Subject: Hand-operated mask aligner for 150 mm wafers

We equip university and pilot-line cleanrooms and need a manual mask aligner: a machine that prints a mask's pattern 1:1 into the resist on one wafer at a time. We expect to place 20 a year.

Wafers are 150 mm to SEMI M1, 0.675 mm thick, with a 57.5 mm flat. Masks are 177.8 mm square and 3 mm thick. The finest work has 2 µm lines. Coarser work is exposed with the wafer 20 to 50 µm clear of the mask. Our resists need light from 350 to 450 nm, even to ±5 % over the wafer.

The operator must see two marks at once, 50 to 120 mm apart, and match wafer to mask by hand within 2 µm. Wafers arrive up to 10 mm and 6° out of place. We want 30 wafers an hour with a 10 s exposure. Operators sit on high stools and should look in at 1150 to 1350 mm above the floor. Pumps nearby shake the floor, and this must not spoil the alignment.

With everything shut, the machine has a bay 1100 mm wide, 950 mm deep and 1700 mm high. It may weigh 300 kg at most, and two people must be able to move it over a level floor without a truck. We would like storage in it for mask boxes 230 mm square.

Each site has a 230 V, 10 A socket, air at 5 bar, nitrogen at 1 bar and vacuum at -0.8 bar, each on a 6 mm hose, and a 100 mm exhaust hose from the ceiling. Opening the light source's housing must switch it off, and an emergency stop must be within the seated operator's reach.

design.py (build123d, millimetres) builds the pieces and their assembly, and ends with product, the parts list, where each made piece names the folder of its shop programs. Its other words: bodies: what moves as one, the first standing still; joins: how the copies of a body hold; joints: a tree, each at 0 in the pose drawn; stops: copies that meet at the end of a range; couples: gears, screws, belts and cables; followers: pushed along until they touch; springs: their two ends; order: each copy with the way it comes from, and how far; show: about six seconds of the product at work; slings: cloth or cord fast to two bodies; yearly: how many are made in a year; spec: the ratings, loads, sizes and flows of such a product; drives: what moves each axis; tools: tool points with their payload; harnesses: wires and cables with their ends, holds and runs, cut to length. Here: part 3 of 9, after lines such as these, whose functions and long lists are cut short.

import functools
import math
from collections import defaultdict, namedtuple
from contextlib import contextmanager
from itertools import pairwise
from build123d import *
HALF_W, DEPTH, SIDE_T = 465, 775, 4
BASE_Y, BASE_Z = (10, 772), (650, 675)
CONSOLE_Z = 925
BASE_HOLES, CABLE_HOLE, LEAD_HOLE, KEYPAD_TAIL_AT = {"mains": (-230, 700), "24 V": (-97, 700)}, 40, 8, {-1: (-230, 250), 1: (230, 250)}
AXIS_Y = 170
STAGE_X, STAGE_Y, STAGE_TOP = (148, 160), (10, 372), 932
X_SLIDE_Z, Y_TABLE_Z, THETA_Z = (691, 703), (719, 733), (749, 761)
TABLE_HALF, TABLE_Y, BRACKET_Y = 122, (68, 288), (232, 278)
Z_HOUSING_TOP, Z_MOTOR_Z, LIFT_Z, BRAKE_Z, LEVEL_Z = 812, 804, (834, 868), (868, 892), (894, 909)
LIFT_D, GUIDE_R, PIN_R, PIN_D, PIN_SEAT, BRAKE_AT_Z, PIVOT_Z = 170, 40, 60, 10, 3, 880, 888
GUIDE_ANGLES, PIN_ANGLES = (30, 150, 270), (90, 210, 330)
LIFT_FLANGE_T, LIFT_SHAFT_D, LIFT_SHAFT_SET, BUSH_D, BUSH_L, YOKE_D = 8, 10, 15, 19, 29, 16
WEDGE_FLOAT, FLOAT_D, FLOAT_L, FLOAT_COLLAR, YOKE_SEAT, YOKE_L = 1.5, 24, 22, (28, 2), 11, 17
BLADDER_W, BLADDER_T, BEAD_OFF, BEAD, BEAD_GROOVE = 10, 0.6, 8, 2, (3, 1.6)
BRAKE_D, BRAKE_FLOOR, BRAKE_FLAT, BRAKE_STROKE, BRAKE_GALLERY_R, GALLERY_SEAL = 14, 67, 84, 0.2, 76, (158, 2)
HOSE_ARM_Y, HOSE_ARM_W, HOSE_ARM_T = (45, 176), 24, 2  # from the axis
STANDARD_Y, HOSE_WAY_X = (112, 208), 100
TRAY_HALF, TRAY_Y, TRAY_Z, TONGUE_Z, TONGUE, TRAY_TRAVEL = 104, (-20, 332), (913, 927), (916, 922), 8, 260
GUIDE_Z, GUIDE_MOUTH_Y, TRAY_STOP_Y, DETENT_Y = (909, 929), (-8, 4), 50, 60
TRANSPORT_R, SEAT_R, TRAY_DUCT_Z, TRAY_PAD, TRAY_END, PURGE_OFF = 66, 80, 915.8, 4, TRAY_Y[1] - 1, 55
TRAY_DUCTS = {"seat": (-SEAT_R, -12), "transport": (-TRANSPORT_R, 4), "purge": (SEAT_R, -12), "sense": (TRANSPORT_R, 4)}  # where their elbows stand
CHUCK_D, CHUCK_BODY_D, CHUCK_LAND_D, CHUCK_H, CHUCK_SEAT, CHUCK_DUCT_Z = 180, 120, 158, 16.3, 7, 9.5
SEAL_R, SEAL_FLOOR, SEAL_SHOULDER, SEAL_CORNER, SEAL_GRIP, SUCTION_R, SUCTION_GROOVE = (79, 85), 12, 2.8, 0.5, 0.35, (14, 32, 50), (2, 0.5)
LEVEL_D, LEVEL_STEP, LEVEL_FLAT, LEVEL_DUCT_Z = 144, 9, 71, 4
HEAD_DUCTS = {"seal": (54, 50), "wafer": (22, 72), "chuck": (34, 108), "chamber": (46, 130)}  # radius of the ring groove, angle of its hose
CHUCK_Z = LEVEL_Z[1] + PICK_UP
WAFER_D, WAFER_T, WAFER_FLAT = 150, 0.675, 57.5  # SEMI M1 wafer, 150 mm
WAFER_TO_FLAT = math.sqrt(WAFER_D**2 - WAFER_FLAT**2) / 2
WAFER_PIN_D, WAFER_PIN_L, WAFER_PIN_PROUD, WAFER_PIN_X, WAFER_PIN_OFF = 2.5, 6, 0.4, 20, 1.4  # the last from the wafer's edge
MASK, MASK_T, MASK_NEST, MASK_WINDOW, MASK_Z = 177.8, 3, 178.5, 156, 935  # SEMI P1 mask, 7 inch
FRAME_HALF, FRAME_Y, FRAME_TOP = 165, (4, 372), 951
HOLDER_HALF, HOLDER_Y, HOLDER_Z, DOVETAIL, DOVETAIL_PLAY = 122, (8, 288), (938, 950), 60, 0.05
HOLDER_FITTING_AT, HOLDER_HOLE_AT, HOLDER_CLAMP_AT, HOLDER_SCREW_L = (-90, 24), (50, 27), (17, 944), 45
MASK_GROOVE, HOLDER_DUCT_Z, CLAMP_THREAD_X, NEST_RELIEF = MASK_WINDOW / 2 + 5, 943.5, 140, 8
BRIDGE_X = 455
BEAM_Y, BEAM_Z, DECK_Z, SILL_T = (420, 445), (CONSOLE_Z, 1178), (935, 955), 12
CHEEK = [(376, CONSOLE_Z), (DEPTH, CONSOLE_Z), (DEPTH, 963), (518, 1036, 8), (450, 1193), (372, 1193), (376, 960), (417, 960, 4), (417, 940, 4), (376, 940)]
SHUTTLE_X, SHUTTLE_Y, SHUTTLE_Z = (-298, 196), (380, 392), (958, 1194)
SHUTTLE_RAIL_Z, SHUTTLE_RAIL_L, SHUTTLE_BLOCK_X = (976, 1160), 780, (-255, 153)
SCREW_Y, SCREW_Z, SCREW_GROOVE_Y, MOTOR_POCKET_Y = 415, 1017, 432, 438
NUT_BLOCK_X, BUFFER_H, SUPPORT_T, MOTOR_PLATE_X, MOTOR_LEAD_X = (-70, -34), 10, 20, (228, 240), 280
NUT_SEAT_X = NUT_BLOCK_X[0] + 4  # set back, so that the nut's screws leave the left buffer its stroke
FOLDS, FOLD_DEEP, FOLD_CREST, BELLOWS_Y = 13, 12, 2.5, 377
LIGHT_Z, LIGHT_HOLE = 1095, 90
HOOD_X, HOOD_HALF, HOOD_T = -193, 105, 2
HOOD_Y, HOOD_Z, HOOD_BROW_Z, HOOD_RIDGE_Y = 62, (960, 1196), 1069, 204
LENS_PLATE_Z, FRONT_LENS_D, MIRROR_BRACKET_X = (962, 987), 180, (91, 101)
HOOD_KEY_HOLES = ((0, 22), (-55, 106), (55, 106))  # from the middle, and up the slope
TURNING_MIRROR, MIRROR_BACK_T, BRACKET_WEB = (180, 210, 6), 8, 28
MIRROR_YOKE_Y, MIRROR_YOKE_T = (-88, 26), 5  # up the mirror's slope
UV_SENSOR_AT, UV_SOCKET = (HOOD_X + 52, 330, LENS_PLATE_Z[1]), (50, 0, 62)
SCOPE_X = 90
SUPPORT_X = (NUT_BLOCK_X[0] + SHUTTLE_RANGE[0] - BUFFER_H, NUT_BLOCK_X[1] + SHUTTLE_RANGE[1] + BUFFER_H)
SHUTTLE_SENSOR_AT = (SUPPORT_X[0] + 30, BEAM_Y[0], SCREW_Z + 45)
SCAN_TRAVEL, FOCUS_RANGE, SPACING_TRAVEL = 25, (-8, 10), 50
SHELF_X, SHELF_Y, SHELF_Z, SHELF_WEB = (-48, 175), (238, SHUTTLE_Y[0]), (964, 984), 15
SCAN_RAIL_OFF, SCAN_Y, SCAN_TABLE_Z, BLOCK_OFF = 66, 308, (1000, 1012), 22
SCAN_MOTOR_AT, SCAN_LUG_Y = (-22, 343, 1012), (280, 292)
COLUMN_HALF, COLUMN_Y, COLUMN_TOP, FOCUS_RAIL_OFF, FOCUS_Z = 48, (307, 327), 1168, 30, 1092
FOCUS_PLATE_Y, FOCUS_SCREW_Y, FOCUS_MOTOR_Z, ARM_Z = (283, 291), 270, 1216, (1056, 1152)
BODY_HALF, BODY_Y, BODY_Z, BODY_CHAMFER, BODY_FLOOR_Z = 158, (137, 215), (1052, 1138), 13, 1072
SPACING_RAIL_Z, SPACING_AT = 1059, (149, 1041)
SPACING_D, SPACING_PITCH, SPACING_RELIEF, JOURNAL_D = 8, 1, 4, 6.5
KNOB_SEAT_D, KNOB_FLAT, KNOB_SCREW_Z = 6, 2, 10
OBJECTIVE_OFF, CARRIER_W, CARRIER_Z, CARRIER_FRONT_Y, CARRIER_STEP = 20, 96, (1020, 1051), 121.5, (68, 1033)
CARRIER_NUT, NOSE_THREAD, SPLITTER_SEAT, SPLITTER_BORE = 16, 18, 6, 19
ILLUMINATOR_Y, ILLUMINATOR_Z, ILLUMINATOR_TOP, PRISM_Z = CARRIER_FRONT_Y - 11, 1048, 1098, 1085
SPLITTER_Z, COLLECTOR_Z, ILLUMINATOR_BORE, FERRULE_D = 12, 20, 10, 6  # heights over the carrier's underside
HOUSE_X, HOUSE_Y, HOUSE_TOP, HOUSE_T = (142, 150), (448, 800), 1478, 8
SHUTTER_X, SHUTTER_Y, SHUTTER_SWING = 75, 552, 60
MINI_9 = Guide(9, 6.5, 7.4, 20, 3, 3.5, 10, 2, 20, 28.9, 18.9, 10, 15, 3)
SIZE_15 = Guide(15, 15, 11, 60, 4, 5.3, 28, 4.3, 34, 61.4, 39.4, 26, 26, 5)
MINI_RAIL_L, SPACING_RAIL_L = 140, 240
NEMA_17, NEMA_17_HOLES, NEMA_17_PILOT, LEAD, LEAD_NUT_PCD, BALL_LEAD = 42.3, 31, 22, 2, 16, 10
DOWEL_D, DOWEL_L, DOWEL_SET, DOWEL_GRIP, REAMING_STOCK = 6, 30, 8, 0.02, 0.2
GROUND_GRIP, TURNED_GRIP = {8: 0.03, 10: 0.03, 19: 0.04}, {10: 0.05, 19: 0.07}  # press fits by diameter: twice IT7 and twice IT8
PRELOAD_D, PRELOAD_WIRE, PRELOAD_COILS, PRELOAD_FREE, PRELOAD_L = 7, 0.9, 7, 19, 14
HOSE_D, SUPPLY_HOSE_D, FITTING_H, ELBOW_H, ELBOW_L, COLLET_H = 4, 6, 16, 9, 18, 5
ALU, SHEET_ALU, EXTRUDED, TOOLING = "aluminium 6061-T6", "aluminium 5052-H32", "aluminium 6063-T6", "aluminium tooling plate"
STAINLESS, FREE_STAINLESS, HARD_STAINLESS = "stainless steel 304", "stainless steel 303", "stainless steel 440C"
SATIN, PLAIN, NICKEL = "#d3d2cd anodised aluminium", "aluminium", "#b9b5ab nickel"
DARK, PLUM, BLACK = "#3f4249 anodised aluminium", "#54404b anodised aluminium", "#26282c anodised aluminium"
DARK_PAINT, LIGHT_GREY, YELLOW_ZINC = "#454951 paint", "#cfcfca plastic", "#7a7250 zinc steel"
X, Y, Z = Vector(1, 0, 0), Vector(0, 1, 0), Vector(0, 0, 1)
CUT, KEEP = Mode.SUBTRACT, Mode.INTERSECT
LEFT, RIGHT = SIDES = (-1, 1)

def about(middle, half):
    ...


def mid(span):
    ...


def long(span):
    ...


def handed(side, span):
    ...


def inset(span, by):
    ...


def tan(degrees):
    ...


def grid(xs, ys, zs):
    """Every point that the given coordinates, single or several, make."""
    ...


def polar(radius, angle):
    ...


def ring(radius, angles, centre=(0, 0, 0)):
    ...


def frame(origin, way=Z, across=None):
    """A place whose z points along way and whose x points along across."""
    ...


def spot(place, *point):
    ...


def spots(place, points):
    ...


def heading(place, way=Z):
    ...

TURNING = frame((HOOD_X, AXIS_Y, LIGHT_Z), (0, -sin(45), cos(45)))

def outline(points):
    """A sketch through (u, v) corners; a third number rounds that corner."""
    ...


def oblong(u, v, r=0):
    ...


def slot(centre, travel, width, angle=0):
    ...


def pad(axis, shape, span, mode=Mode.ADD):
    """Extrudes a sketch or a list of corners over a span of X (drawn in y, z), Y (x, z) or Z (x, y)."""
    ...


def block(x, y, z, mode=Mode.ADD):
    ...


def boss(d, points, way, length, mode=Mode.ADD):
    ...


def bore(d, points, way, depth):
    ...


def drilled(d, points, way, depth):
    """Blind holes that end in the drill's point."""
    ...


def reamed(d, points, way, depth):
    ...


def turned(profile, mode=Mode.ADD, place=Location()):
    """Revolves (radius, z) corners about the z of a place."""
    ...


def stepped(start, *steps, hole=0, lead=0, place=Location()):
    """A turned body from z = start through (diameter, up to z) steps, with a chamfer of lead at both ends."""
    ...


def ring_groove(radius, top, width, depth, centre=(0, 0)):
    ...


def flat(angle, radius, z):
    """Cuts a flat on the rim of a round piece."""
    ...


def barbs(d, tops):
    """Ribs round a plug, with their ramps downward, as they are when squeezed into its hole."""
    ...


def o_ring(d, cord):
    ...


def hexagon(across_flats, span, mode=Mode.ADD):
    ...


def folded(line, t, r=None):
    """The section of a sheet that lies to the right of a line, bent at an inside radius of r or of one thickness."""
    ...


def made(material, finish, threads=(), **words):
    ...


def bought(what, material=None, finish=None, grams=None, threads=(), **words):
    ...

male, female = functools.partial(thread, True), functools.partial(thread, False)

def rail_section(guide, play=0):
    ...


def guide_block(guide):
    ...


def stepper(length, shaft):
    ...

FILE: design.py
@bought("ORING {}x{}".format(*GALLERY_SEAL), "rubber NBR")
def make_gallery_seal():
    with BuildPart() as p:
        o_ring(*GALLERY_SEAL)
    return p.part


HOSE_ARM_LINE = [(HOSE_ARM_Y[0], Z_HOUSING_TOP + 3 - LIFT_Z[0]), (HOSE_ARM_Y[0], 0), (HOSE_ARM_Y[1], 0)]


@made(STAINLESS, "stainless steel")
def make_hose_arm():  # carries the head's hoses; its tab is the flag of the lift's home sensor
    with BuildPart() as p:
        pad(X, folded(HOSE_ARM_LINE, HOSE_ARM_T), about(0, HOSE_ARM_W / 2))
    return p.part


@made("silicone", "#c8553a rubber")
def make_bladder():  # a beaded ring diaphragm, on which the three pins float
    half = [(BEAD_OFF + BEAD / 2, 0), (BEAD_OFF + BEAD / 2, -BEAD, 0.8), (BEAD_OFF - BEAD / 2, -BEAD, 0.8), (BEAD_OFF - BEAD / 2, -BLADDER_T, 0.4)]
    with BuildPart() as p:
        turned([(PIN_R + side * off, *rest) for side in SIDES for off, *rest in half[::side]])
    return p.part


BRAKE_MOUTHS = [frame(polar(BRAKE_FLAT, a) + Z * (BRAKE_AT_Z - BRAKE_Z[0]), polar(1, a), Z) for a in PIN_ANGLES]
BRAKE_THREAD, PISTON_STEM, PISTON_HEAD, PISTON_SEAL, PISTON_GROOVE = 16, 5, (2.6, 8.6), (11, 1.5), (11.5, (4.6, 6.6))
PISTON_L = BRAKE_FLAT - 5 - PIN_R - PIN_D / 2 - BRAKE_STROKE


@made(ALU, BLACK, [female(BRAKE_THREAD, mouth.position, spot(mouth, 0, 0, -6.5), 1) for mouth in BRAKE_MOUTHS])
def make_brake_ring():
    h = long(BRAKE_Z)
    with BuildPart() as p:
        stepped(0, (LIFT_D, h), hole=FLOAT_D)
        bore(FLOAT_COLLAR[0] + 1, (0, 0, 0), Z, FLOAT_COLLAR[1] + WEDGE_FLOAT)
        bore(PIN_D, ring(PIN_R, PIN_ANGLES), Z, h)
        bore(17, ring(GUIDE_R, GUIDE_ANGLES), Z, h)
        bore(2, ring(BRAKE_GALLERY_R, PIN_ANGLES), Z, h / 2)
        for angle, mouth in zip(PIN_ANGLES, BRAKE_MOUTHS):
            flat(angle, BRAKE_FLAT, (0, h))
            for d, depth in ((BRAKE_THREAD, 6.5), (BRAKE_THREAD - 1, 9.5), (BRAKE_D, BRAKE_FLAT - BRAKE_FLOOR), (PISTON_STEM + 0.5, BRAKE_FLAT - PIN_R)):
                bore(d, mouth.position, -heading(mouth), depth)
    return p.part


@made("phosphor bronze", "bronze")
def make_float_sleeve():  # carries the gimbal, so that the head rises on its pins and gives way at the mask
    with BuildPart() as p:
        stepped(0, FLOAT_COLLAR, (FLOAT_D - 0.04, FLOAT_L), hole=YOKE_D + 0.04, lead=0.5)  # the gimbal is bonded in: a press fit would swell the way
        bore(YOKE_D + 4, (0, 0, YOKE_SEAT), Z, FLOAT_L)
    return p.part


@made("brass C360", "brass")
def make_brake_piston():  # presses on its pin with 75 N at 5 bar; vented, it is eased off by its seal
    groove_d, groove = PISTON_GROOVE
    with BuildPart() as p:
        stepped(0, (PISTON_STEM, PISTON_HEAD[0]), (BRAKE_D - 0.08, groove[0]), (groove_d, groove[1]), (BRAKE_D - 0.08, PISTON_HEAD[1]), (6, PISTON_L), lead=0.3)
    return p.part


@bought("ORING {}x{}".format(*PISTON_SEAL), "rubber NBR")
def make_piston_seal():
    with BuildPart() as p:
        o_ring(*PISTON_SEAL)
    return p.part


@bought("screw plug M16 x 1 with captive seal, hexagon socket", "brass", "nickel", 14, [male(BRAKE_THREAD, 0, -5, 1)])
def make_brake_plug():
    with BuildPart() as p:
        stepped(-5, (BRAKE_THREAD, 0), (21, 3), lead=0.6)
        hexagon(8, (-2, 3), CUT)
    return p.part


@made(HARD_STAINLESS, "ground steel")
def make_levelling_pin():  # at 2 bar the three lift the head's 15 N, and press the wafer on the mask with about 20 N
    r, h = PIN_D / 2 - 0.02, LEVEL_Z[0] + PIN_SEAT - BRAKE_Z[0]
    with BuildPart() as p:
        turned([(0, 0), (r, 0, 1), (r, h, 3), (0, h)])
    return p.part


YOKE_SOCKET, YOKE_SCREW_SINK = PIVOT_Z + YOKE_L - LEVEL_Z[0], 2.5


@made(ALU, "hard anodised aluminium")
def make_levelling_plate():
    h, (width, depth) = long(LEVEL_Z), SUCTION_GROOVE
    with BuildPart() as p:
        stepped(0, (LEVEL_D, LEVEL_STEP), (CHUCK_BODY_D - 2, h))
        bore(YOKE_D + 0.02, (0, 0, 0), Z, YOKE_SOCKET)  # one screw holds it on the gimbal; with it off, brakes and bladder can be reached
        with BuildSketch():
            with PolarLocations(PIN_R, 3, PIN_ANGLES[0]):
                SlotCenterToCenter(4, PIN_D + 0.1)
        extrude(amount=PIN_SEAT, mode=CUT)
        for name, (r, angle) in HEAD_DUCTS.items():  # ring grooves meet the chuck at any angle; the wide one holds it down
            ring_groove(r, h, 12 if name == "chuck" else width, depth)
            bore(1.8, polar(r, angle) + Z * h, -Z, h - LEVEL_DUCT_Z)
            drilled(3, polar(LEVEL_FLAT, angle) + Z * LEVEL_DUCT_Z, polar(-1, angle), LEVEL_FLAT + 1.5 - r)
            flat(angle, LEVEL_FLAT, (0, h))
    return p.part


UNIVERSAL = "universal joint 16 x 34, hubs tapped M4, preloaded needle bearings"


@bought(UNIVERSAL, HARD_STAINLESS, "ground steel", 22)
def make_gimbal_yoke():
    with BuildPart() as p:
        stepped(-YOKE_L, (YOKE_D, 4.5))
        block(about(0, 5.05), about(0, YOKE_D), (-8, 5), CUT)
        for side in SIDES:
            block(about(0, YOKE_D), handed(side, (4.5, YOKE_D)), (-8, 5), CUT)
        bore(4.1, (-YOKE_D, 0, 0), X, 2 * YOKE_D)
    return p.part


@bought(UNIVERSAL, HARD_STAINLESS, "ground steel", 7)
def make_gimbal_cross():
    with BuildPart() as p:
        Box(10, 10, 8)
        for way in (X, Y):
            boss(4, way * -7.5, way, 15)
    return p.part


@made(ALU, BLACK)
def make_tray_standard():
    x = (TABLE_HALF - 12, TABLE_HALF)
    with BuildPart() as p:
        block(x, STANDARD_Y, (Y_TABLE_Z[1], GUIDE_Z[0]))
        pad(X, oblong(inset(STANDARD_Y, 24), (Y_TABLE_Z[1] + 30, GUIDE_Z[0] - 30), 12), x, CUT)
    return p.part


TRAY_PIN_AT, TRAY_PIN_D = (TRAY_HALF + TONGUE - 2, TRAY_STOP_Y), 4
DETENT = frame((-TRAY_HALF - TONGUE - 0.05, DETENT_Y, mid(TONGUE_Z)), X)


def tray_guide(side):
    block(handed(side, (TRAY_HALF + 0.5, TABLE_HALF)), TRAY_Y, GUIDE_Z)
    block(handed(side, (TRAY_HALF, TRAY_HALF + TONGUE + 0.05)), TRAY_Y, (TONGUE_Z[0], TONGUE_Z[1] + 0.1), CUT)
    drilled(3, grid(side * TABLE_HALF, GUIDE_MOUTH_Y, GUIDE_Z[0] + 4), X * -side, 6)


@made(FREE_STAINLESS, NICKEL, [female(4, (-TABLE_HALF, DETENT_Y, mid(TONGUE_Z)), DETENT.position)])
def make_tray_guide_left():
    with BuildPart() as p:
        tray_guide(LEFT)
        bore(4, DETENT.position, -X, TABLE_HALF - TRAY_HALF)
    return p.part


PLUNGER, PLUNGER_BALL, PLUNGER_STROKE, DETENT_DEEP = "ball plunger M4 x 9, slot, steel, 4 to 9 N", 2.5, 0.8, 0.55


@bought(PLUNGER, "mild steel", "blackened steel", 0.6, [male(4, 0, -9)])
def make_plunger_body():
    with BuildPart() as p:
        stepped(-9, (4, 0), lead=0.3)
        bore(PLUNGER_BALL + 0.05, (0, 0, 0), -Z, PLUNGER_BALL + 0.1)
        block(about(0, 0.3), about(0, 2), (-9, -8.2), CUT)
    return p.part


@bought(PLUNGER, "hardened steel", "hardened steel", 0.06)
def make_plunger_ball():
    with BuildPart() as p:
        with Locations((0, 0, PLUNGER_STROKE - PLUNGER_BALL / 2)):
            Sphere(PLUNGER_BALL / 2)
    return p.part


@made(FREE_STAINLESS, NICKEL)
def make_tray_guide_right():
    with BuildPart() as p:
        tray_guide(RIGHT)
        bore(TRAY_PIN_D - DOWEL_GRIP, (*TRAY_PIN_AT, GUIDE_Z[1]), -Z, 12)
    return p.part


@made(ALU, "#cbc9c2 nickel")
def make_tray():
    (x, y), length, seat = TRAY_PIN_AT, (TRAY_Y[0], TRAY_END), CHUCK_Z + CHUCK_SEAT
    with BuildPart() as p:
        block(about(0, TRAY_HALF), length, TRAY_Z)
        block(about(0, TRAY_HALF + TONGUE), length, TONGUE_Z)
        pad(Z, oblong((x - 4, x + 8), (y - 2, y + TRAY_TRAVEL + 2), 3.2), TONGUE_Z, CUT)
        drilled(2, DETENT.position, X, 2)
        bore(CHUCK_BODY_D + 2, (0, AXIS_Y, TRAY_Z[0]), Z, long(TRAY_Z))
        bore(CHUCK_D + 0.2, (0, AXIS_Y, seat), Z, long(TRAY_Z))
        for r in (TRANSPORT_R, SEAT_R):  # the inner groove holds the wafer and the outer one the chuck
            ring_groove(r, seat, *SUCTION_GROOVE, (0, AXIS_Y))
        for side in SIDES:  # pads for the elbows
            pad(Z, oblong(handed(side, (TRANSPORT_R - 7, SEAT_R + 7)), (TRAY_Y[0] + 2, 11), 6), (TRAY_Z[0] - TRAY_PAD, TRAY_Z[0]))
        for off, end in TRAY_DUCTS.values():
            drilled(2.5, (off, TRAY_END, TRAY_DUCT_Z), -Y, TRAY_END + 3 - end)
        bore(1.5, grid((-SEAT_R, -TRANSPORT_R, TRANSPORT_R), AXIS_Y, seat), -Z, seat - TRAY_DUCT_Z)  # seat, transport and sensing ports
        bore(1.5, grid(SEAT_R, about(AXIS_Y, PURGE_OFF), TRAY_Z[1]), -Z, TRAY_Z[1] - TRAY_DUCT_Z)  # nitrogen purge
    return p.part


@made(ALU, SATIN)
def make_tray_grip():
    y, z = TRAY_Y[0], TRAY_Z[0]
    with BuildPart() as p:
        pad(Z, [(-56, y + 20), (-56, y - 18, 6), (56, y - 18, 6), (56, y + 20)], (z - 3, z + 8))
        block(about(0, 60), (y, y + 20), (z, z + 8), CUT)
        block(about(0, 60), (y - 18, y - 5), (z - 3, z + 4), CUT)
    return p.part


CHUCK_FLAT = CHUCK_D / 2 - 0.2  # seats the plugs of the ducts
CHUCK_DUCTS = {"chamber": (Y, mid((WAFER_D / 2, SEAL_R[0]))), "seal": (-Y, mid(SEAL_R))}  # the way of each, and the radius at which it comes up
WAFER_PINS = grid(about(0, WAFER_PIN_X), -round(WAFER_TO_FLAT + WAFER_PIN_OFF, 1), CHUCK_H) + grid(WAFER_D / 2 + WAFER_PIN_OFF, 0, CHUCK_H)  # two at the flat, one at the rim


@made(ALU, "hard anodised aluminium")
def make_chuck():
    width, depth = SUCTION_GROOVE
    with BuildPart() as p:
        stepped(0, (CHUCK_BODY_D, CHUCK_SEAT), (CHUCK_D, CHUCK_H - 1), (CHUCK_LAND_D, CHUCK_H))
        ring_groove(mid(SEAL_R), CHUCK_H, long(SEAL_R), CHUCK_H - SEAL_FLOOR)
        for r in (*SUCTION_R, TRANSPORT_R):
            ring_groove(r, CHUCK_H, width, depth)
        pad(Z, slot((0, 0), 2 * SUCTION_R[-1] - 1, width), (CHUCK_H - depth, CHUCK_H), CUT)
        bore(1.8, grid((HEAD_DUCTS["wafer"][0], -TRANSPORT_R), 0, 0), Z, CHUCK_H)
        reamed(WAFER_PIN_D - DOWEL_GRIP, WAFER_PINS, -Z, WAFER_PIN_L - WAFER_PIN_PROUD)
        for name, (way, up_at) in CHUCK_DUCTS.items():
            r = HEAD_DUCTS[name][0]
            drilled(2.5, way * (CHUCK_D / 2) + Z * CHUCK_DUCT_Z, -way, CHUCK_D / 2 + 1.5 - r)
            flat(90 * way.Y, CHUCK_FLAT, (0, CHUCK_H))
            bore(1.5, way * r, Z, CHUCK_DUCT_Z)
            bore(1.2, way * up_at + Z * CHUCK_DUCT_Z, Z, CHUCK_H)
    return p.part


@bought(f"ISO2338 {WAFER_PIN_D}x{WAFER_PIN_L}", finish="stainless steel")
def make_wafer_pin():  # pre-aligns the wafer, and is lower than it
    with BuildPart() as p:
        stepped(0, (WAFER_PIN_D, WAFER_PIN_L), lead=0.25)
    return p.part


@made("silicone", "#c8553a rubber")
def make_lip_seal():  # air under it lifts its lip against the mask, and so closes the contact chamber
    (inner, outer), middle = inset(SEAL_R, -SEAL_GRIP), mid(SEAL_R)
    top = CHUCK_H + 0.5 - SEAL_FLOOR
    with BuildPart() as p:
        turned([(inner, 0), (inner + 1.6, 0), (middle, 1.4, 1), (outer - 1.6, 0), (outer, 0), (outer, SEAL_SHOULDER, SEAL_CORNER), (middle + 0.8, SEAL_SHOULDER), (middle + 1.5, top), (middle + 0.9, top),
                (middle - 0.8, SEAL_SHOULDER), (inner, SEAL_SHOULDER, SEAL_CORNER)])
    return p.part


@bought("silicon wafer 150 mm", "silicon", "#6d7486 chrome", 27, prop=True)
def make_wafer():
    with BuildPart() as p:
        stepped(0, (WAFER_D, WAFER_T))
        block(about(0, WAFER_FLAT), (-WAFER_D, -WAFER_TO_FLAT), (0, WAFER_T), CUT)
    return p.part


@bought("photomask 7 inch, quartz", "quartz glass", "clear", 210, prop=True)
def make_mask():
    with BuildPart() as p:
        block(about(0, MASK / 2), about(0, MASK / 2), (0, MASK_T))
    return p.part


def dovetail_x(z):
    return HOLDER_HALF + (HOLDER_Z[1] - z) / tan(DOVETAIL)


def dovetail(top, play=0):
    half = [(dovetail_x(z) + play, z) for z in (HOLDER_Z[0], top)]
    return half + [(-u, v) for u, v in reversed(half)]


@made(ALU, NICKEL, [female(5, *grid(handed(side, (CLAMP_THREAD_X, HOLDER_HALF + 2)), *HOLDER_CLAMP_AT)) for side in SIDES])
def make_mask_frame():
    with BuildPart() as p:
        pad(Z, oblong(about(0, FRAME_HALF), FRAME_Y, 3), (STAGE_TOP, FRAME_TOP))
        pad(Y, dovetail(FRAME_TOP, DOVETAIL_PLAY), FRAME_Y, CUT)
        pad(Z, oblong(about(0, HOLDER_HALF - 8), (-20, HOLDER_Y[1] - 6), 8), (STAGE_TOP, FRAME_TOP), CUT)
        for side in SIDES:
            bore(5, (side * FRAME_HALF, *HOLDER_CLAMP_AT), X * -side, FRAME_HALF - HOLDER_HALF)
            drilled(5.5, (side * FRAME_HALF, *HOLDER_CLAMP_AT), X * -side, FRAME_HALF - CLAMP_THREAD_X)
        bore(TRAY_PIN_D - DOWEL_GRIP, grid(about(0, 80), HOLDER_Y[1] + 2, STAGE_TOP), Z, 6)
    return p.part


HOLDER_DUCT_MOUTH = Vector(-MASK_GROOVE, HOLDER_Y[1], HOLDER_DUCT_Z)
HOLDER_DUCT = Vector(*HOLDER_FITTING_AT, HOLDER_DUCT_Z) - HOLDER_DUCT_MOUTH
HOLDER_PORT = HOLDER_DUCT_MOUTH + HOLDER_DUCT.normalized() * 50


@made(TOOLING, "#c4c2bc nickel")
def make_mask_holder():
    nest, seat = MASK_NEST / 2, MASK_Z + MASK_T
    with BuildPart() as p:
        pad(Y, dovetail(HOLDER_Z[1]), HOLDER_Y)
        pad(Z, oblong(about(0, nest + 12), about(AXIS_Y, nest + 16), 6), (MASK_Z, HOLDER_Z[0]))
        block(about(0, nest), about(AXIS_Y, nest), (MASK_Z, seat), CUT)
        bore(NEST_RELIEF, grid(about(0, nest - 1), about(AXIS_Y, nest - 1), MASK_Z), Z, MASK_T)
        pad(Z, oblong(about(0, MASK_WINDOW / 2), about(AXIS_Y, MASK_WINDOW / 2), 10), (MASK_Z, HOLDER_Z[1]), CUT)
        with BuildSketch(Plane.XY.offset(seat)):  # the vacuum groove
            with Locations((0, AXIS_Y)):
                RectangleRounded(2 * MASK_GROOVE + 6, 2 * MASK_GROOVE + 6, 10)
                RectangleRounded(2 * MASK_GROOVE - 3, 2 * MASK_GROOVE - 3, 5.5, mode=CUT)
        extrude(amount=1, mode=CUT)
        drilled(2.5, HOLDER_DUCT_MOUTH, HOLDER_DUCT.normalized(), HOLDER_DUCT.length + 3)
        bore(2, HOLDER_PORT, -Z, HOLDER_DUCT_Z - seat)
        drilled(8.5, (*HOLDER_HOLE_AT, HOLDER_Z[1]), -Z, 6)
    return p.part


@bought(f"knurled thumb screw M5 x {HOLDER_SCREW_L}", FREE_STAINLESS, "stainless steel", 18, [male(5, 0, HOLDER_SCREW_L)])
def make_holder_screw():
    with BuildPart() as p:
        turned([(0, 0), (2.5, 0, 2), (2.5, HOLDER_SCREW_L), (5, HOLDER_SCREW_L), (5, HOLDER_SCREW_L + 18, 1), (0, HOLDER_SCREW_L + 18)])
    return p.part


# ---------------------------------------------------------------- Bridge and shuttle

DECK_HOLES, DECK_SOCKET_AT = ((-110, 745), (-230, 740), (230, 740), (MOTOR_LEAD_X, 500), (SHUTTER_X, 512), (-110, 490)), (172, 490)  # for hoses and cables


@made(ALU, DARK, [female(20, *grid(*DECK_SOCKET_AT, DECK_Z), 1.5)])
def make_top_deck():
    with BuildPart() as p:
        block(about(0, BRIDGE_X), (BEAM_Y[1], BASE_Y[1]), DECK_Z)
        bore(CABLE_HOLE, [(*at, DECK_Z[0]) for at in DECK_HOLES], Z, long(DECK_Z))
        bore(20, (*DECK_SOCKET_AT, DECK_Z[0]), Z, long(DECK_Z))
    return p.part


SOCKET_H, CLAMP_FOOT_T, PLUG_HOLE = 18, 3, 16
CLAMP_BORES = {"Hose clamp": HOSE_D, "Cable clamp": 5, "Lead clamp": 5.6, "Twin clamp": 7.2, "Bundle clamp": 11, "Hose bundle clamp": 12, "Supply cable clamp": 14, "Mains cable clamp": 16.5}


@bought("circular panel socket M17, 12 pins, M20 x 1.5", "brass", "nickel", 35, [male(20, 0, -10, 1.5)])
def make_deck_socket():
    with BuildPart() as p:
        hexagon(24, (0, 5))
        stepped(-10, (20, 0), (17, SOCKET_H))
    return p.part


def loop_centre(name):
    r = max(CLAMP_BORES[name] / 2, 6)
    return (r + 7, 0, r + 2)


def loop_clamp(name):
    d, (x, _, z) = CLAMP_BORES[name], loop_centre(name)
    pad(Y, [(-5, 0), (x, 0), (x, z), (x - 2, z), (x - 4, CLAMP_FOOT_T), (-5, CLAMP_FOOT_T)], about(0, 5))
    boss(d + 3, (x, -5, z), Y, 10)
    bore(d, (x, -5, z), Y, 10)


@bought("ISO10511 M4", finish="stainless steel")
def make_clamp_nut():
    with BuildPart() as p:
        hexagon(7, (0, 3.2))
        boss(6.6, (0, 0, 0), Z, 5)
        bore(4, (0, 0, 0), Z, 5)
    return p.part


@bought("cable clamp for an 11 mm bundle, M4", "PA6", "black plastic", 2)
def make_bundle_clamp():
    with BuildPart() as p:
        loop_clamp("Bundle clamp")
    return p.part


@bought("cable clamp for a 5 mm cable, M4", "PA6", "black plastic", 2)
def make_cable_clamp():
    with BuildPart() as p:
        loop_clamp("Cable clamp")
    return p.part


@bought("cable clamp for a 7 mm bundle, M4", "PA6", "black plastic", 2)
def make_twin_clamp():
    with BuildPart() as p:
        loop_clamp("Twin clamp")
    return p.part


@bought("insulating cable clamp for a 5.5 mm lead, M3", "PTFE", "white plastic", 4)
def make_lead_clamp():
    with BuildPart() as p:
        loop_clamp("Lead clamp")
    return p.part


@bought("silicone sleeve grommet for an 8 mm hole, 8 x 5, 10 long", "silicone", "black rubber", 0.5)
def make_small_grommet():
    with BuildPart() as p:
        stepped(-HOUSE_T - 2.2, (LEAD_HOLE + 0.2, 0), (11, 1.5), hole=5)
        barbs(LEAD_HOLE + 1.2, [-HOUSE_T])
    return p.part


@bought("silicone sleeve grommet for a 16 mm hole, 16 x 12, 4 long", "silicone", "black rubber", 0.8)
def make_hood_grommet():
    with BuildPart() as p:
        stepped(-HOOD_T - 2.2, (PLUG_HOLE + 0.2, 0), (20, 1.5), hole=12)
        barbs(PLUG_HOLE + 1.6, [-HOOD_T])
    return p.part


@bought("cable clamp for a 14 mm bundle, M4", "PA6", "black plastic", 3)
def make_supply_cable_clamp():
    with BuildPart() as p:
        loop_clamp("Supply cable clamp")
    return p.part


@bought("cable clamp for a 16 mm bundle, M4", "PA6", "black plastic", 3)
def make_mains_cable_clamp():
    with BuildPart() as p:
        loop_clamp("Mains cable clamp")
    return p.part


@bought("cable clamp for a 12 mm bundle, M4", "PA6", "black plastic", 2)
def make_hose_bundle_clamp():
    with BuildPart() as p:
        loop_clamp("Hose bundle clamp")
    return p.part


@bought("P-clip for a 4 mm hose, M3, stainless", STAINLESS, "stainless steel", 4)
def make_hose_clamp():
    with BuildPart() as p:
        loop_clamp("Hose clamp")
    return p.part

@made(TOOLING, DARK_PAINT)
def make_beam():
    with BuildPart() as p:
        block(about(0, BRIDGE_X), BEAM_Y, BEAM_Z)
        bore(LIGHT_HOLE, (0, BEAM_Y[0], LIGHT_Z), Y, long(BEAM_Y))
        pad(Y, oblong((SUPPORT_X[0] - 32, MOTOR_PLATE_X[1] + 60), about(SCREW_Z, 24), 6), (BEAM_Y[0], SCREW_GROOVE_Y), CUT)
        pad(Y, oblong((MOTOR_PLATE_X[0] - 8, MOTOR_PLATE_X[1] + 60), about(SCREW_Z, 24), 6), (BEAM_Y[0], MOTOR_POCKET_Y), CUT)
        bore(12, (MOTOR_LEAD_X, BEAM_Y[0], SCREW_Z), Y, long(BEAM_Y))
        bore(20, Vector(SHUTTLE_SENSOR_AT) + X * 27, Y, long(BEAM_Y))
    return p.part


@made(ALU, DARK)
def make_sill():
    with BuildPart() as p:
        block(about(0, BRIDGE_X), (CHEEK[0][0], BEAM_Y[0]), (CONSOLE_Z, CONSOLE_Z + SILL_T))
        block(about(0, BRIDGE_X), (BEAM_Y[0] - 3, BEAM_Y[0]), (CONSOLE_Z, DECK_Z[1]))
    return p.part


def cheek(side):
    pad(X, CHEEK, handed(side, (BRIDGE_X, HALF_W)))
    bore(9, (side * BRIDGE_X, 406, 1085), X * side, HALF_W - BRIDGE_X)


@made(ALU, "#55565b anodised aluminium")
def make_cheek_left():
    with BuildPart() as p:
        cheek(LEFT)
    return p.part


@made(ALU, "#55565b anodised aluminium")
def make_cheek_right():
    with BuildPart() as p:
        cheek(RIGHT)
    return p.part


SHUTTLE_GUIDE = "profile rail and carriage 15, standard, 780 long, 11.4 kN"


@bought(SHUTTLE_GUIDE, "bearing steel", "ground steel", 1130)
def make_shuttle_rail():
    with BuildPart() as p:
        pad(X, rail_section(SIZE_15), about(0, SHUTTLE_RAIL_L / 2))
    return p.part


@bought(SHUTTLE_GUIDE, "bearing steel", "ground steel", 180)
def make_shuttle_carriage():
    with BuildPart() as p:
        guide_block(SIZE_15)
        stepped(0, (6, 2), (3, 3), (4.5, 5.5), lead=0.5, place=frame((SIZE_15.block_l / 2, 0, SIZE_15.height - 6), X))  # its grease nipple
    return p.part


BALL_SCREW = "ball screw and nut 12 x 10, thread 350 long, 3.8 kN"
BEARING_W, BEARING_SEAT = 7, 21.99


@bought(BALL_SCREW, "bearing steel", "ground steel", 330)
def make_shuttle_screw():
    with BuildPart() as p:
        stepped(-BEARING_W - 1, (8, 0), (12, long(SUPPORT_X)), (8, long(SUPPORT_X) + 40))
    return p.part


@bought(BALL_SCREW, "bearing steel", "ground steel", 140)
def make_shuttle_nut():
    with BuildPart() as p:
        boss(42, (0, 0, 0), -Z, 5)
        block(about(0, 12), about(0, 21), (-5, 0), KEEP)
        boss(24, (0, 0, 0), Z, 34)
        bore(12.1, (0, 0, -5), Z, 39)
    return p.part


def screw_block(x, front, back):
    """Reaches into the beam's groove round the screw, and stands higher before it for the stop buffers."""
    (low, high), top, face = about(SCREW_Z, 22), SCREW_Z + 40, BEAM_Y[0] - 2
    pad(X, [(front, low), (back, low), (back, high), (face, high, 5.5), (face, top), (front, top)], x)


@made(ALU, PLAIN)
def make_nut_block():
    with BuildPart() as p:
        screw_block(NUT_BLOCK_X, SHUTTLE_Y[1], SCREW_GROOVE_Y - 1)
        block((NUT_BLOCK_X[0], NUT_SEAT_X), (SHUTTLE_Y[1], SCREW_GROOVE_Y), about(SCREW_Z, 26), CUT)
        bore(24.1, (NUT_BLOCK_X[0], SCREW_Y, SCREW_Z), X, long(NUT_BLOCK_X))
    return p.part


def screw_support(face, side):
    screw_block((face, face + side * SUPPORT_T), SHUTTLE_Y[1] + 4, SCREW_GROOVE_Y)
    bore(BEARING_SEAT, (face, SCREW_Y, SCREW_Z), X * side, BEARING_W)
    bore(18, (face, SCREW_Y, SCREW_Z), X * side, SUPPORT_T)


@made(ALU, PLAIN)
def make_screw_support_left():
    with BuildPart() as p:
        screw_support(SUPPORT_X[0], LEFT)
    return p.part


@made(ALU, PLAIN)
def make_screw_support_right():
    with BuildPart() as p:
        screw_support(SUPPORT_X[1], RIGHT)
    return p.part


@bought("BEARING 608")
def make_bearing_outer_ring():
    with BuildPart() as p:
        stepped(0, (22, BEARING_W), hole=13)
    return p.part


@bought("BEARING 608")
def make_bearing_inner_ring():
    with BuildPart() as p:
        stepped(0, (12.5, BEARING_W), hole=8)
    return p.part


@bought("rubber stop buffer 10 x 10, M4 stud", "rubber NR", "black rubber", 3, [male(4, 0, -8)])
def make_stop_buffer():
    with BuildPart() as p:
        stepped(-8, (4, 0), (10, BUFFER_H))
    return p.part


SHUTTLE_MOTOR = "NEMA stepper motor 17, 42 x 48, D shaft 5, 0.55 N m, 24 V 2 A"


@bought(SHUTTLE_MOTOR, "laminated steel", "black paint", 373)
def make_shuttle_motor():
    with BuildPart() as p:
        stepper((-48, 0), 5)
    return p.part


@bought(SHUTTLE_MOTOR, STAINLESS, "ground steel", 7)
def make_shuttle_motor_shaft():
    with BuildPart() as p:
        stepped(-19.95, (5, 24))
    return p.part


@bought("bellows coupling 19 x 28, clamp hubs, bores 5 and 8, 1.5 N m", ALU, PLAIN, 18)
def make_coupling():
    with BuildPart() as p:
        stepped(0, (19, 9), (16, 19), (19, 28), hole=5)
        bore(8, (0, 0, 0), Z, 16)
    return p.part


@made(ALU, PLAIN)
def make_shuttle_motor_plate():
    with BuildPart() as p:
        block(MOTOR_PLATE_X, (SHUTTLE_Y[1] + 2, MOTOR_POCKET_Y), about(SCREW_Z, 22))
        bore(NEMA_17_PILOT + 0.1, (MOTOR_PLATE_X[0], SCREW_Y, SCREW_Z), X, long(MOTOR_PLATE_X))
    return p.part


@made(ALU, DARK)
def make_shuttle_plate():
    with BuildPart() as p:
        block(SHUTTLE_X, SHUTTLE_Y, SHUTTLE_Z)
        bore(LIGHT_HOLE + 10, (HOOD_X, SHUTTLE_Y[0], LIGHT_Z), Y, long(SHUTTLE_Y))
    return p.part


@made(SHEET_ALU, DARK)
def make_shuttle_lid():
    with BuildPart() as p:
        pad(Z, oblong(SHUTTLE_X, (SHUTTLE_Y[0], BEAM_Y[1]), 1.5), (SHUTTLE_Z[1], HOOD_Z[1]))
    return p.part


@bought("knurled thumb screw M4 x 10, high head", "mild steel", "blackened steel", 9, [male(4, 0, -10)])
def make_thumb_screw():
    with BuildPart() as p:
        stepped(-10, (4, 0), (9, 10), (16, 14))
    return p.part


BELLOWS_FLANGE, BELLOWS_TAB = 5, 12


def concertina(x, tab_x):
    """Folds over the front and top of the beam, between two flanges; the shuttle's has a tab behind its plate."""

    def section(back, wall):
        y, z = BELLOWS_Y + back, SHUTTLE_Z[1] - back
        return [(y, SHUTTLE_Z[0] + 2), (y + wall, SHUTTLE_Z[0] + 2), (y + wall, z - min(wall, 14)), (BEAM_Y[1], z - min(wall, 14)), (BEAM_Y[1], z), (y, z)]

    origin = Vector(x[0], BELLOWS_Y, SHUTTLE_Z[0])
    local = lambda corners: [(y - origin.Y, z - origin.Z) for y, z in corners]
    pitch = (long(x) - 2 * BELLOWS_FLANGE) / FOLDS
    fold = [*((at, 0) for at in about(pitch / 2, FOLD_CREST / 2)), (pitch, FOLD_DEEP)]
    creases = [(0, FOLD_DEEP), *((k * pitch + at, back) for k in range(FOLDS) for at, back in fold)]
    loft([Plane.YZ.offset(BELLOWS_FLANGE + at) * outline(local(section(back, 1.5))) for at, back in creases], ruled=True)
    for span in ((0, BELLOWS_FLANGE), (long(x) - BELLOWS_FLANGE, long(x))):
        pad(X, local(section(0, 24)), span)
    pad(X, local([c[:2] for c in oblong((SHUTTLE_Y[1], SHUTTLE_Y[1] + BELLOWS_FLANGE), about(LIGHT_Z, 28))]), tab_x)


@bought("bellows way cover 234 x 68, 13 folds, 50 to 360 long, left", "rubber coated fabric", "#26292e rubber", 300, flexible=True)
def make_bellows_left():
    with BuildPart() as p:
        concertina((-BRIDGE_X, SHUTTLE_X[0]), (BRIDGE_X + SHUTTLE_X[0], BRIDGE_X + SHUTTLE_X[0] + BELLOWS_TAB))
    return p.part


@bought("bellows way cover 234 x 68, 13 folds, 50 to 360 long, right", "rubber coated fabric", "#26292e rubber", 300, flexible=True)
def make_bellows_right():
    with BuildPart() as p:
        concertina((SHUTTLE_X[1], BRIDGE_X), (-BELLOWS_TAB, 0))
    return p.part


@made(STAINLESS, "stainless steel")
def make_bellows_strip():  # clamps the tab
    with BuildPart() as p:
        pad(Y, oblong(about(0, BELLOWS_TAB / 2 - 1), about(0, 28), 2), (0, 4))
    return p.part


# ---------------------------------------------------------------- Mirror house

HOOD_LINE = [(HOOD_Y, HOOD_Z[0]), (HOOD_Y, HOOD_BROW_Z), (HOOD_RIDGE_Y, HOOD_Z[1]), (SHUTTLE_Y[0], HOOD_Z[1])]
HOOD_SLOPE = frame((HOOD_X, HOOD_Y, HOOD_BROW_Z), X.cross(Vector(0, HOOD_RIDGE_Y - HOOD_Y, HOOD_Z[1] - HOOD_BROW_Z).normalized()))
MIRROR_YOKE = TURNING * Pos(0, 0, TURNING_MIRROR[2] + MIRROR_BACK_T + PRELOAD_L)
LENS_EDGE = 6


@made(SHEET_ALU, "#565b66 paint")
def make_hood():
    with BuildPart() as p:
        pad(X, folded(HOOD_LINE, HOOD_T), about(HOOD_X, HOOD_HALF - HOOD_T))
        bore(5, spots(HOOD_SLOPE, HOOD_KEY_HOLES), -heading(HOOD_SLOPE), HOOD_T)  # a key reaches the mirror's screws through these
    return p.part


def hood_side(side):
    corners = [HOOD_LINE[0], *((*corner, 2 * HOOD_T) for corner in HOOD_LINE[1:3]), HOOD_LINE[3], (SHUTTLE_Y[0], HOOD_Z[0])]
    pad(X, corners, (HOOD_X + side * (HOOD_HALF - HOOD_T), HOOD_X + side * HOOD_HALF))


@made(SHEET_ALU, DARK_PAINT)
def make_hood_side_left():
    with BuildPart() as p:
        hood_side(LEFT)
    return p.part


@made(SHEET_ALU, DARK_PAINT)
def make_hood_side_right():
    with BuildPart() as p:
        hood_side(RIGHT)
        bore(PLUG_HOLE, Vector(UV_SENSOR_AT) + UV_SOCKET, X, 2 * HOOD_T)
    return p.part


@made(ALU, BLACK)
def make_lens_plate():
    with BuildPart() as p:
        block(about(HOOD_X, HOOD_HALF - HOOD_T), (HOOD_Y + HOOD_T, SHUTTLE_Y[0]), LENS_PLATE_Z)
        bore(FRONT_LENS_D - 10, (HOOD_X, AXIS_Y, LENS_PLATE_Z[1]), -Z, long(LENS_PLATE_Z))
        bore(FRONT_LENS_D + 0.2, (HOOD_X, AXIS_Y, LENS_PLATE_Z[1]), -Z, LENS_EDGE)
    return p.part


@bought("plano-convex lens 180, f 450, fused silica", "quartz glass", "clear", 760)
def make_front_lens():
    r, clear, sag = FRONT_LENS_D / 2, FRONT_LENS_D / 2 - 6, 17
    with BuildPart() as p:
        with BuildSketch(Plane.XZ):
            with BuildLine():
                Polyline((0, -sag), (0, LENS_EDGE), (r, LENS_EDGE), (r, 0), (clear, 0))
                TangentArc((0, -sag), (clear, 0), tangent=(1, 0))
            make_face()
        revolve(axis=Axis.Z)
    return p.part


@made(ALU, BLACK)
def make_mirror_bracket():
    low, high = spots(MIRROR_YOKE, grid(0, about(0, 100), 0))
    x, web = (HOOD_X + MIRROR_BRACKET_X[0], HOOD_X + MIRROR_BRACKET_X[1]), SHUTTLE_Y[0] - BRACKET_WEB
    with BuildPart() as p:
        pad(X, [(low.Y, LENS_PLATE_Z[1]), (SHUTTLE_Y[0], LENS_PLATE_Z[1]), (SHUTTLE_Y[0], high.Z), (high.Y, high.Z), (low.Y, low.Z)], x)
        pad(X, [(105, 1015, 10), (web, 1015, 10), (web, 1158, 10), (248, 1158, 10)], x, CUT)
    return p.part


@made(ALU, BLACK)
def make_mirror_back():
    with BuildPart() as p:
        pad(Z, oblong(*(about(0, side / 2) for side in TURNING_MIRROR[:2]), 3), (0, MIRROR_BACK_T))
    return p.part


@made(SHEET_ALU, BLACK)
def make_mirror_yoke():  # the mirror hangs from it on three screws, which aim the beam at the mask
    with BuildPart() as p:
        pad(Z, oblong(about(0, MIRROR_BRACKET_X[1]), MIRROR_YOKE_Y, 3), (0, MIRROR_YOKE_T))
    return p.part


@bought("front surface mirror 180 x 210 x 6, UV aluminium", "glass", "chrome", 570)
def make_turning_mirror():
    with BuildPart() as p:
        Box(*TURNING_MIRROR, align=(Align.CENTER, Align.CENTER, Align.MIN))
    return p.part


@bought("UV sensor 365 and 405 nm, two-wire, 24 V", ALU, BLACK, 40)
def make_uv_sensor():  # its window stands in the fringe of the beam, outside the rays that reach the wafer
    with BuildPart() as p:
        block(about(0, 9), about(0, 20), (0, 4))
        block(about(0, 9), about(0, 8), (4, 96))
        boss(8, UV_SOCKET, -X, UV_SOCKET[0])
        bore(8, (0, 8, 88), -Y, 2)
    return p.part


# ---------------------------------------------------------------- Microscope

SCAN_STOP_AT = (SCOPE_X, SCAN_Y)


@made(ALU, DARK)
def make_scope_shelf():
    with BuildPart() as p:
        pad(Z, [(SHELF_X[0], SHELF_Y[1]), (SHELF_X[0], SHELF_Y[0], 8), (SHELF_X[1], SHELF_Y[0], 8), (SHELF_X[1], SHELF_Y[1])], SHELF_Z)
        pad(Z, oblong(about(SCOPE_X, 48), (SCAN_Y + 10, SHELF_Y[1] - SHELF_WEB), 6), SHELF_Z, CUT)  # room for its screws
        reamed(DOWEL_D - DOWEL_GRIP, (*SCAN_STOP_AT, SHELF_Z[1]), -Z, DOWEL_SET)
    return p.part


@made(ALU, DARK)
def make_scan_motor_plate():
    x, y, z = SCAN_MOTOR_AT
    with BuildPart() as p:
        block(about(x, 22), (y - 10, y), (SHELF_Z[1], z + 22))
        bore(NEMA_17_PILOT + 0.1, SCAN_MOTOR_AT, -Y, 10)
    return p.part


SCAN_TABLE_X = about(SCOPE_X, SCAN_RAIL_OFF + 19)


@made(ALU, DARK)
def make_scan_table():
    with BuildPart() as p:
        block(SCAN_TABLE_X, about(SCAN_Y, 46), SCAN_TABLE_Z)
        pad(Z, slot(SCAN_STOP_AT, 2 * SCAN_TRAVEL - 1, DOWEL_D + 1, 90), (SCAN_TABLE_Z[0], SCAN_TABLE_Z[0] + 7), CUT)
    return p.part


@made(ALU, DARK)
def make_scan_lug():
    x, _, z = SCAN_MOTOR_AT
    foot, end = SCAN_TABLE_Z[1], SCAN_TABLE_X[0] + 30
    with BuildPart() as p:
        pad(Y, [(x - 14, z - 14, 3), (x + 14, z - 14, 3), (x + 14, foot, 4), (end, foot), (end, z + 14, 3), (x - 14, z + 14, 3)], SCAN_LUG_Y)
        bore(10.4, (x, SCAN_LUG_Y[0], z), Y, long(SCAN_LUG_Y))
    return p.part


@made(ALU, DARK)
def make_column():
    with BuildPart() as p:
        block(about(SCOPE_X, COLUMN_HALF), COLUMN_Y, (SCAN_TABLE_Z[1], COLUMN_TOP))
        reamed(DOWEL_D - DOWEL_GRIP, (SCOPE_X, COLUMN_Y[0], FOCUS_Z), Y, DOWEL_SET)
    return p.part


@made(ALU, BLACK)
def make_focus_motor_mount():
    ceiling = FOCUS_MOTOR_Z - 8
    with BuildPart() as p:
        pad(X, [(FOCUS_SCREW_Y - 26, COLUMN_TOP), (COLUMN_Y[1], COLUMN_TOP), (COLUMN_Y[1], COLUMN_TOP + 12), (FOCUS_SCREW_Y + 24, COLUMN_TOP + 12),
                (FOCUS_SCREW_Y + 24, FOCUS_MOTOR_Z), (FOCUS_SCREW_Y - 26, FOCUS_MOTOR_Z)], about(SCOPE_X, 26))
        pad(Z, oblong(about(SCOPE_X, 21), about(FOCUS_SCREW_Y, 21), 5.5), (COLUMN_TOP, ceiling), CUT)
        bore(NEMA_17_PILOT + 0.1, (SCOPE_X, FOCUS_SCREW_Y, ceiling), Z, 8)
    return p.part


@made(ALU, DARK)
def make_focus_plate():
    with BuildPart() as p:
        block(about(SCOPE_X, COLUMN_HALF), FOCUS_PLATE_Y, (FOCUS_Z - 42, ARM_Z[1]))
        pad(Y, slot((SCOPE_X, FOCUS_Z - mid(FOCUS_RANGE)), long(FOCUS_RANGE) - 1, DOWEL_D + 1, 90), FOCUS_PLATE_Y, CUT)
    return p.part


@made(ALU, BLACK)
def make_scope_arm():
    half = [(13, ARM_Z[0]), (13, ARM_Z[1] - 20, 9), (COLUMN_HALF, ARM_Z[1] - 20), (COLUMN_HALF, ARM_Z[1])]
    with BuildPart() as p:
        pad(Y, [(SCOPE_X + side * x, *rest) for side in SIDES for x, *rest in half[::side]], (BODY_Y[1], FOCUS_PLATE_Y[0]))
        drilled(10.4, (SCOPE_X, FOCUS_SCREW_Y, ARM_Z[1]), -Z, 42)
    return p.part


def body_face(bottom, margin=0):
    (x0, x1), top, c = about(SCOPE_X, BODY_HALF - margin), BODY_Z[1] - margin, BODY_CHAMFER
    return [(x0, bottom), (x1, bottom), (x1, top - c), (x1 - c, top), (x0 + c, top), (x0, top - c)]


BODY_COVER_Z, BODY_BACK_Y = SPACING_RAIL_Z + 6, BODY_Y[1] - 12


@made(ALU, DARK)
def make_scope_body():
    reach = OBJECTIVE_OFF + SPACING_TRAVEL
    with BuildPart() as p:
        pad(Y, body_face(BODY_Z[0]), BODY_Y)
        block(about(SCOPE_X, BODY_HALF), (BODY_Y[0], BODY_Y[0] + 2), (BODY_COVER_Z, BODY_Z[1]), CUT)
        pad(Y, oblong(about(SCOPE_X, BODY_HALF - 14), (BODY_FLOOR_Z + 2, BODY_Z[1] - 10), 11), (BODY_Y[0], BODY_BACK_Y), CUT)
        pad(Z, slot((SCOPE_X, AXIS_Y), 2 * reach, 24), (BODY_Z[0], BODY_FLOOR_Z + 2), CUT)
        bore(24, (SCOPE_X, AXIS_Y, BODY_Z[1]), -Z, 10)
    return p.part


@made(SHEET_ALU, "#565b63 anodised aluminium")
def make_scope_cover():
    with BuildPart() as p:
        pad(Y, body_face(BODY_COVER_Z), (BODY_Y[0], BODY_Y[0] + 2))
    return p.part


SPACING_GUIDE = "profile rail and carriage miniature 9, standard, 240 long, 1.86 kN"


@bought(SPACING_GUIDE, "bearing steel", "ground steel", 91)
def make_spacing_rail():
    with BuildPart() as p:
        pad(X, rail_section(MINI_9), about(0, SPACING_RAIL_L / 2))
    return p.part


@bought(SPACING_GUIDE, "bearing steel", "ground steel", 16)
def make_spacing_carriage():
    with BuildPart() as p:
        guide_block(MINI_9)
    return p.part


def from_scope(side, *offsets):
    return tuple(SCOPE_X + side * v for v in offsets)


def carrier(side):
    x = SCOPE_X + side * OBJECTIVE_OFF
    block(from_scope(side, 0, CARRIER_W), (BODY_Y[0] - 2, AXIS_Y + 25), CARRIER_Z)
    block(about(x, 12), (CARRIER_FRONT_Y, BODY_Y[0]), (CARRIER_Z[0], ILLUMINATOR_Z))
    block(about(x, 12), (CARRIER_FRONT_Y, BODY_Y[0] - MINI_9.height), (ILLUMINATOR_Z, SPACING_RAIL_Z + 12))
    bore(SPACING_D, (SCOPE_X, *SPACING_AT), X * side, CARRIER_W)
    drilled(SPACING_D + 1, (SCOPE_X + side * CARRIER_W, *SPACING_AT), X * -side, CARRIER_W - CARRIER_NUT)
    bore(NOSE_THREAD, (x, AXIS_Y, CARRIER_Z[0]), Z, SPLITTER_SEAT)
    bore(SPLITTER_BORE, (x, AXIS_Y, CARRIER_Z[0] + SPLITTER_SEAT), Z, long(CARRIER_Z))
    bore(8, (x, CARRIER_FRONT_Y, CARRIER_Z[0] + SPLITTER_Z), Y, AXIS_Y - CARRIER_FRONT_Y)


def carrier_threads(side):
    nose = grid(from_scope(side, OBJECTIVE_OFF), AXIS_Y, (CARRIER_Z[0], CARRIER_Z[0] + SPLITTER_SEAT))
    return [female(SPACING_D, *grid(from_scope(side, 0, CARRIER_NUT), *SPACING_AT), SPACING_PITCH), female(NOSE_THREAD, *nose, 1)]


@made(ALU, BLACK, carrier_threads(LEFT))
def make_carrier_left():  # its thread is left-handed
    with BuildPart() as p:
        carrier(LEFT)
    return p.part


@made(ALU, BLACK, carrier_threads(RIGHT))
def make_carrier_right():
    with BuildPart() as p:
        carrier(RIGHT)
        block(from_scope(RIGHT, CARRIER_STEP[0], CARRIER_W), (CARRIER_FRONT_Y, BODY_Y[1]), (CARRIER_Z[0], CARRIER_STEP[1]), CUT)
    return p.part


LUG_OFF, KNOB_FLAT_Z = CARRIER_W + SPACING_TRAVEL, (BODY_HALF + 9, BODY_HALF + 18)


@made(FREE_STAINLESS, "stainless steel", [male(SPACING_D, side * SPACING_RELIEF, side * LUG_OFF, SPACING_PITCH) for side in SIDES])
def make_spacing_spindle():
    seat = (KNOB_SEAT_D - 0.04) / 2
    with BuildPart() as p:
        stepped(0, (JOURNAL_D, SPACING_RELIEF), (SPACING_D, LUG_OFF - 0.05), (JOURNAL_D - 0.04, BODY_HALF))
        mirror(about=Plane.XY)
        turned([(0, BODY_HALF), (JOURNAL_D / 2 - 0.02, BODY_HALF), (seat, BODY_HALF + 2), (seat, KNOB_FLAT_Z[1]), (0, KNOB_FLAT_Z[1])])
        block((KNOB_FLAT, KNOB_SEAT_D), about(0, KNOB_SEAT_D), KNOB_FLAT_Z, CUT)
    return p.part


@made("acetal (POM)", "black plastic")
def make_spindle_lug():
    with BuildPart() as p:
        block(from_scope(RIGHT, LUG_OFF, BODY_HALF), (BODY_Y[0], BODY_Y[0] + 42), (BODY_Z[0] - 20, BODY_Z[0]))
        bore(JOURNAL_D, (SCOPE_X + LUG_OFF, *SPACING_AT), X, BODY_HALF - LUG_OFF)
    return p.part


@made(ALU, SATIN, [female(4, *grid((KNOB_SEAT_D / 2, 10), 0, KNOB_SCREW_Z))])
def make_spacing_knob():
    with BuildPart() as p:
        turned([(0, 0), (10, 0), (10, 26), (11, 26.5), (11, 41), (10, 42), (0, 42)])
        reamed(KNOB_SEAT_D, (0, 0, 0), Z, 17)
        bore(4, (0, 0, KNOB_SCREW_Z), X, 10)  # its set screw bears on the spindle's flat
    return p.part


@bought("knurled knob 22, M4 x 10, nylon tip", ALU, SATIN, 10, [male(4, 0, -10)])
def make_trim_knob():  # takes up the play of the spacing spindle, on which its tip drags
    with BuildPart() as p:
        turned([(0, -10), (1.2, -10), (1.2, -9), (2, -9), (2, 0), (6, 0), (6, 3), (11, 3), (11, 10, 1), (0, 10)])
    return p.part


@made(ALU, BLACK)
def make_prism_tube():
    with BuildPart() as p:
        stepped(-8, (SPLITTER_BORE + TURNED_GRIP[SPLITTER_BORE], 0), (22, PRISM_Z - CARRIER_Z[1]), hole=13)
    return p.part


@bought("right angle prism 16, silvered", "glass", "clear", 5)
def make_prism():
    with BuildPart() as p:
        pad(Y, [(-8, 0), (8, 0), (-8, 16)], about(0, 8))
    return p.part


@bought("knife edge prism 22 x 43, silvered", "glass", "chrome", 13)
def make_field_prism():  # lays the two fields side by side
    with BuildPart() as p:
        pad(Y, [(-11, 2), (11, 2), (0, 13)], (-10, BODY_BACK_Y - AXIS_Y))
    return p.part


@bought("beam splitter cube 12 in a round mount", "glass", "clear", 6)
def make_beam_splitter():
    with BuildPart() as p:
        stepped(0, (SPLITTER_BORE - 0.1, 12))
    return p.part
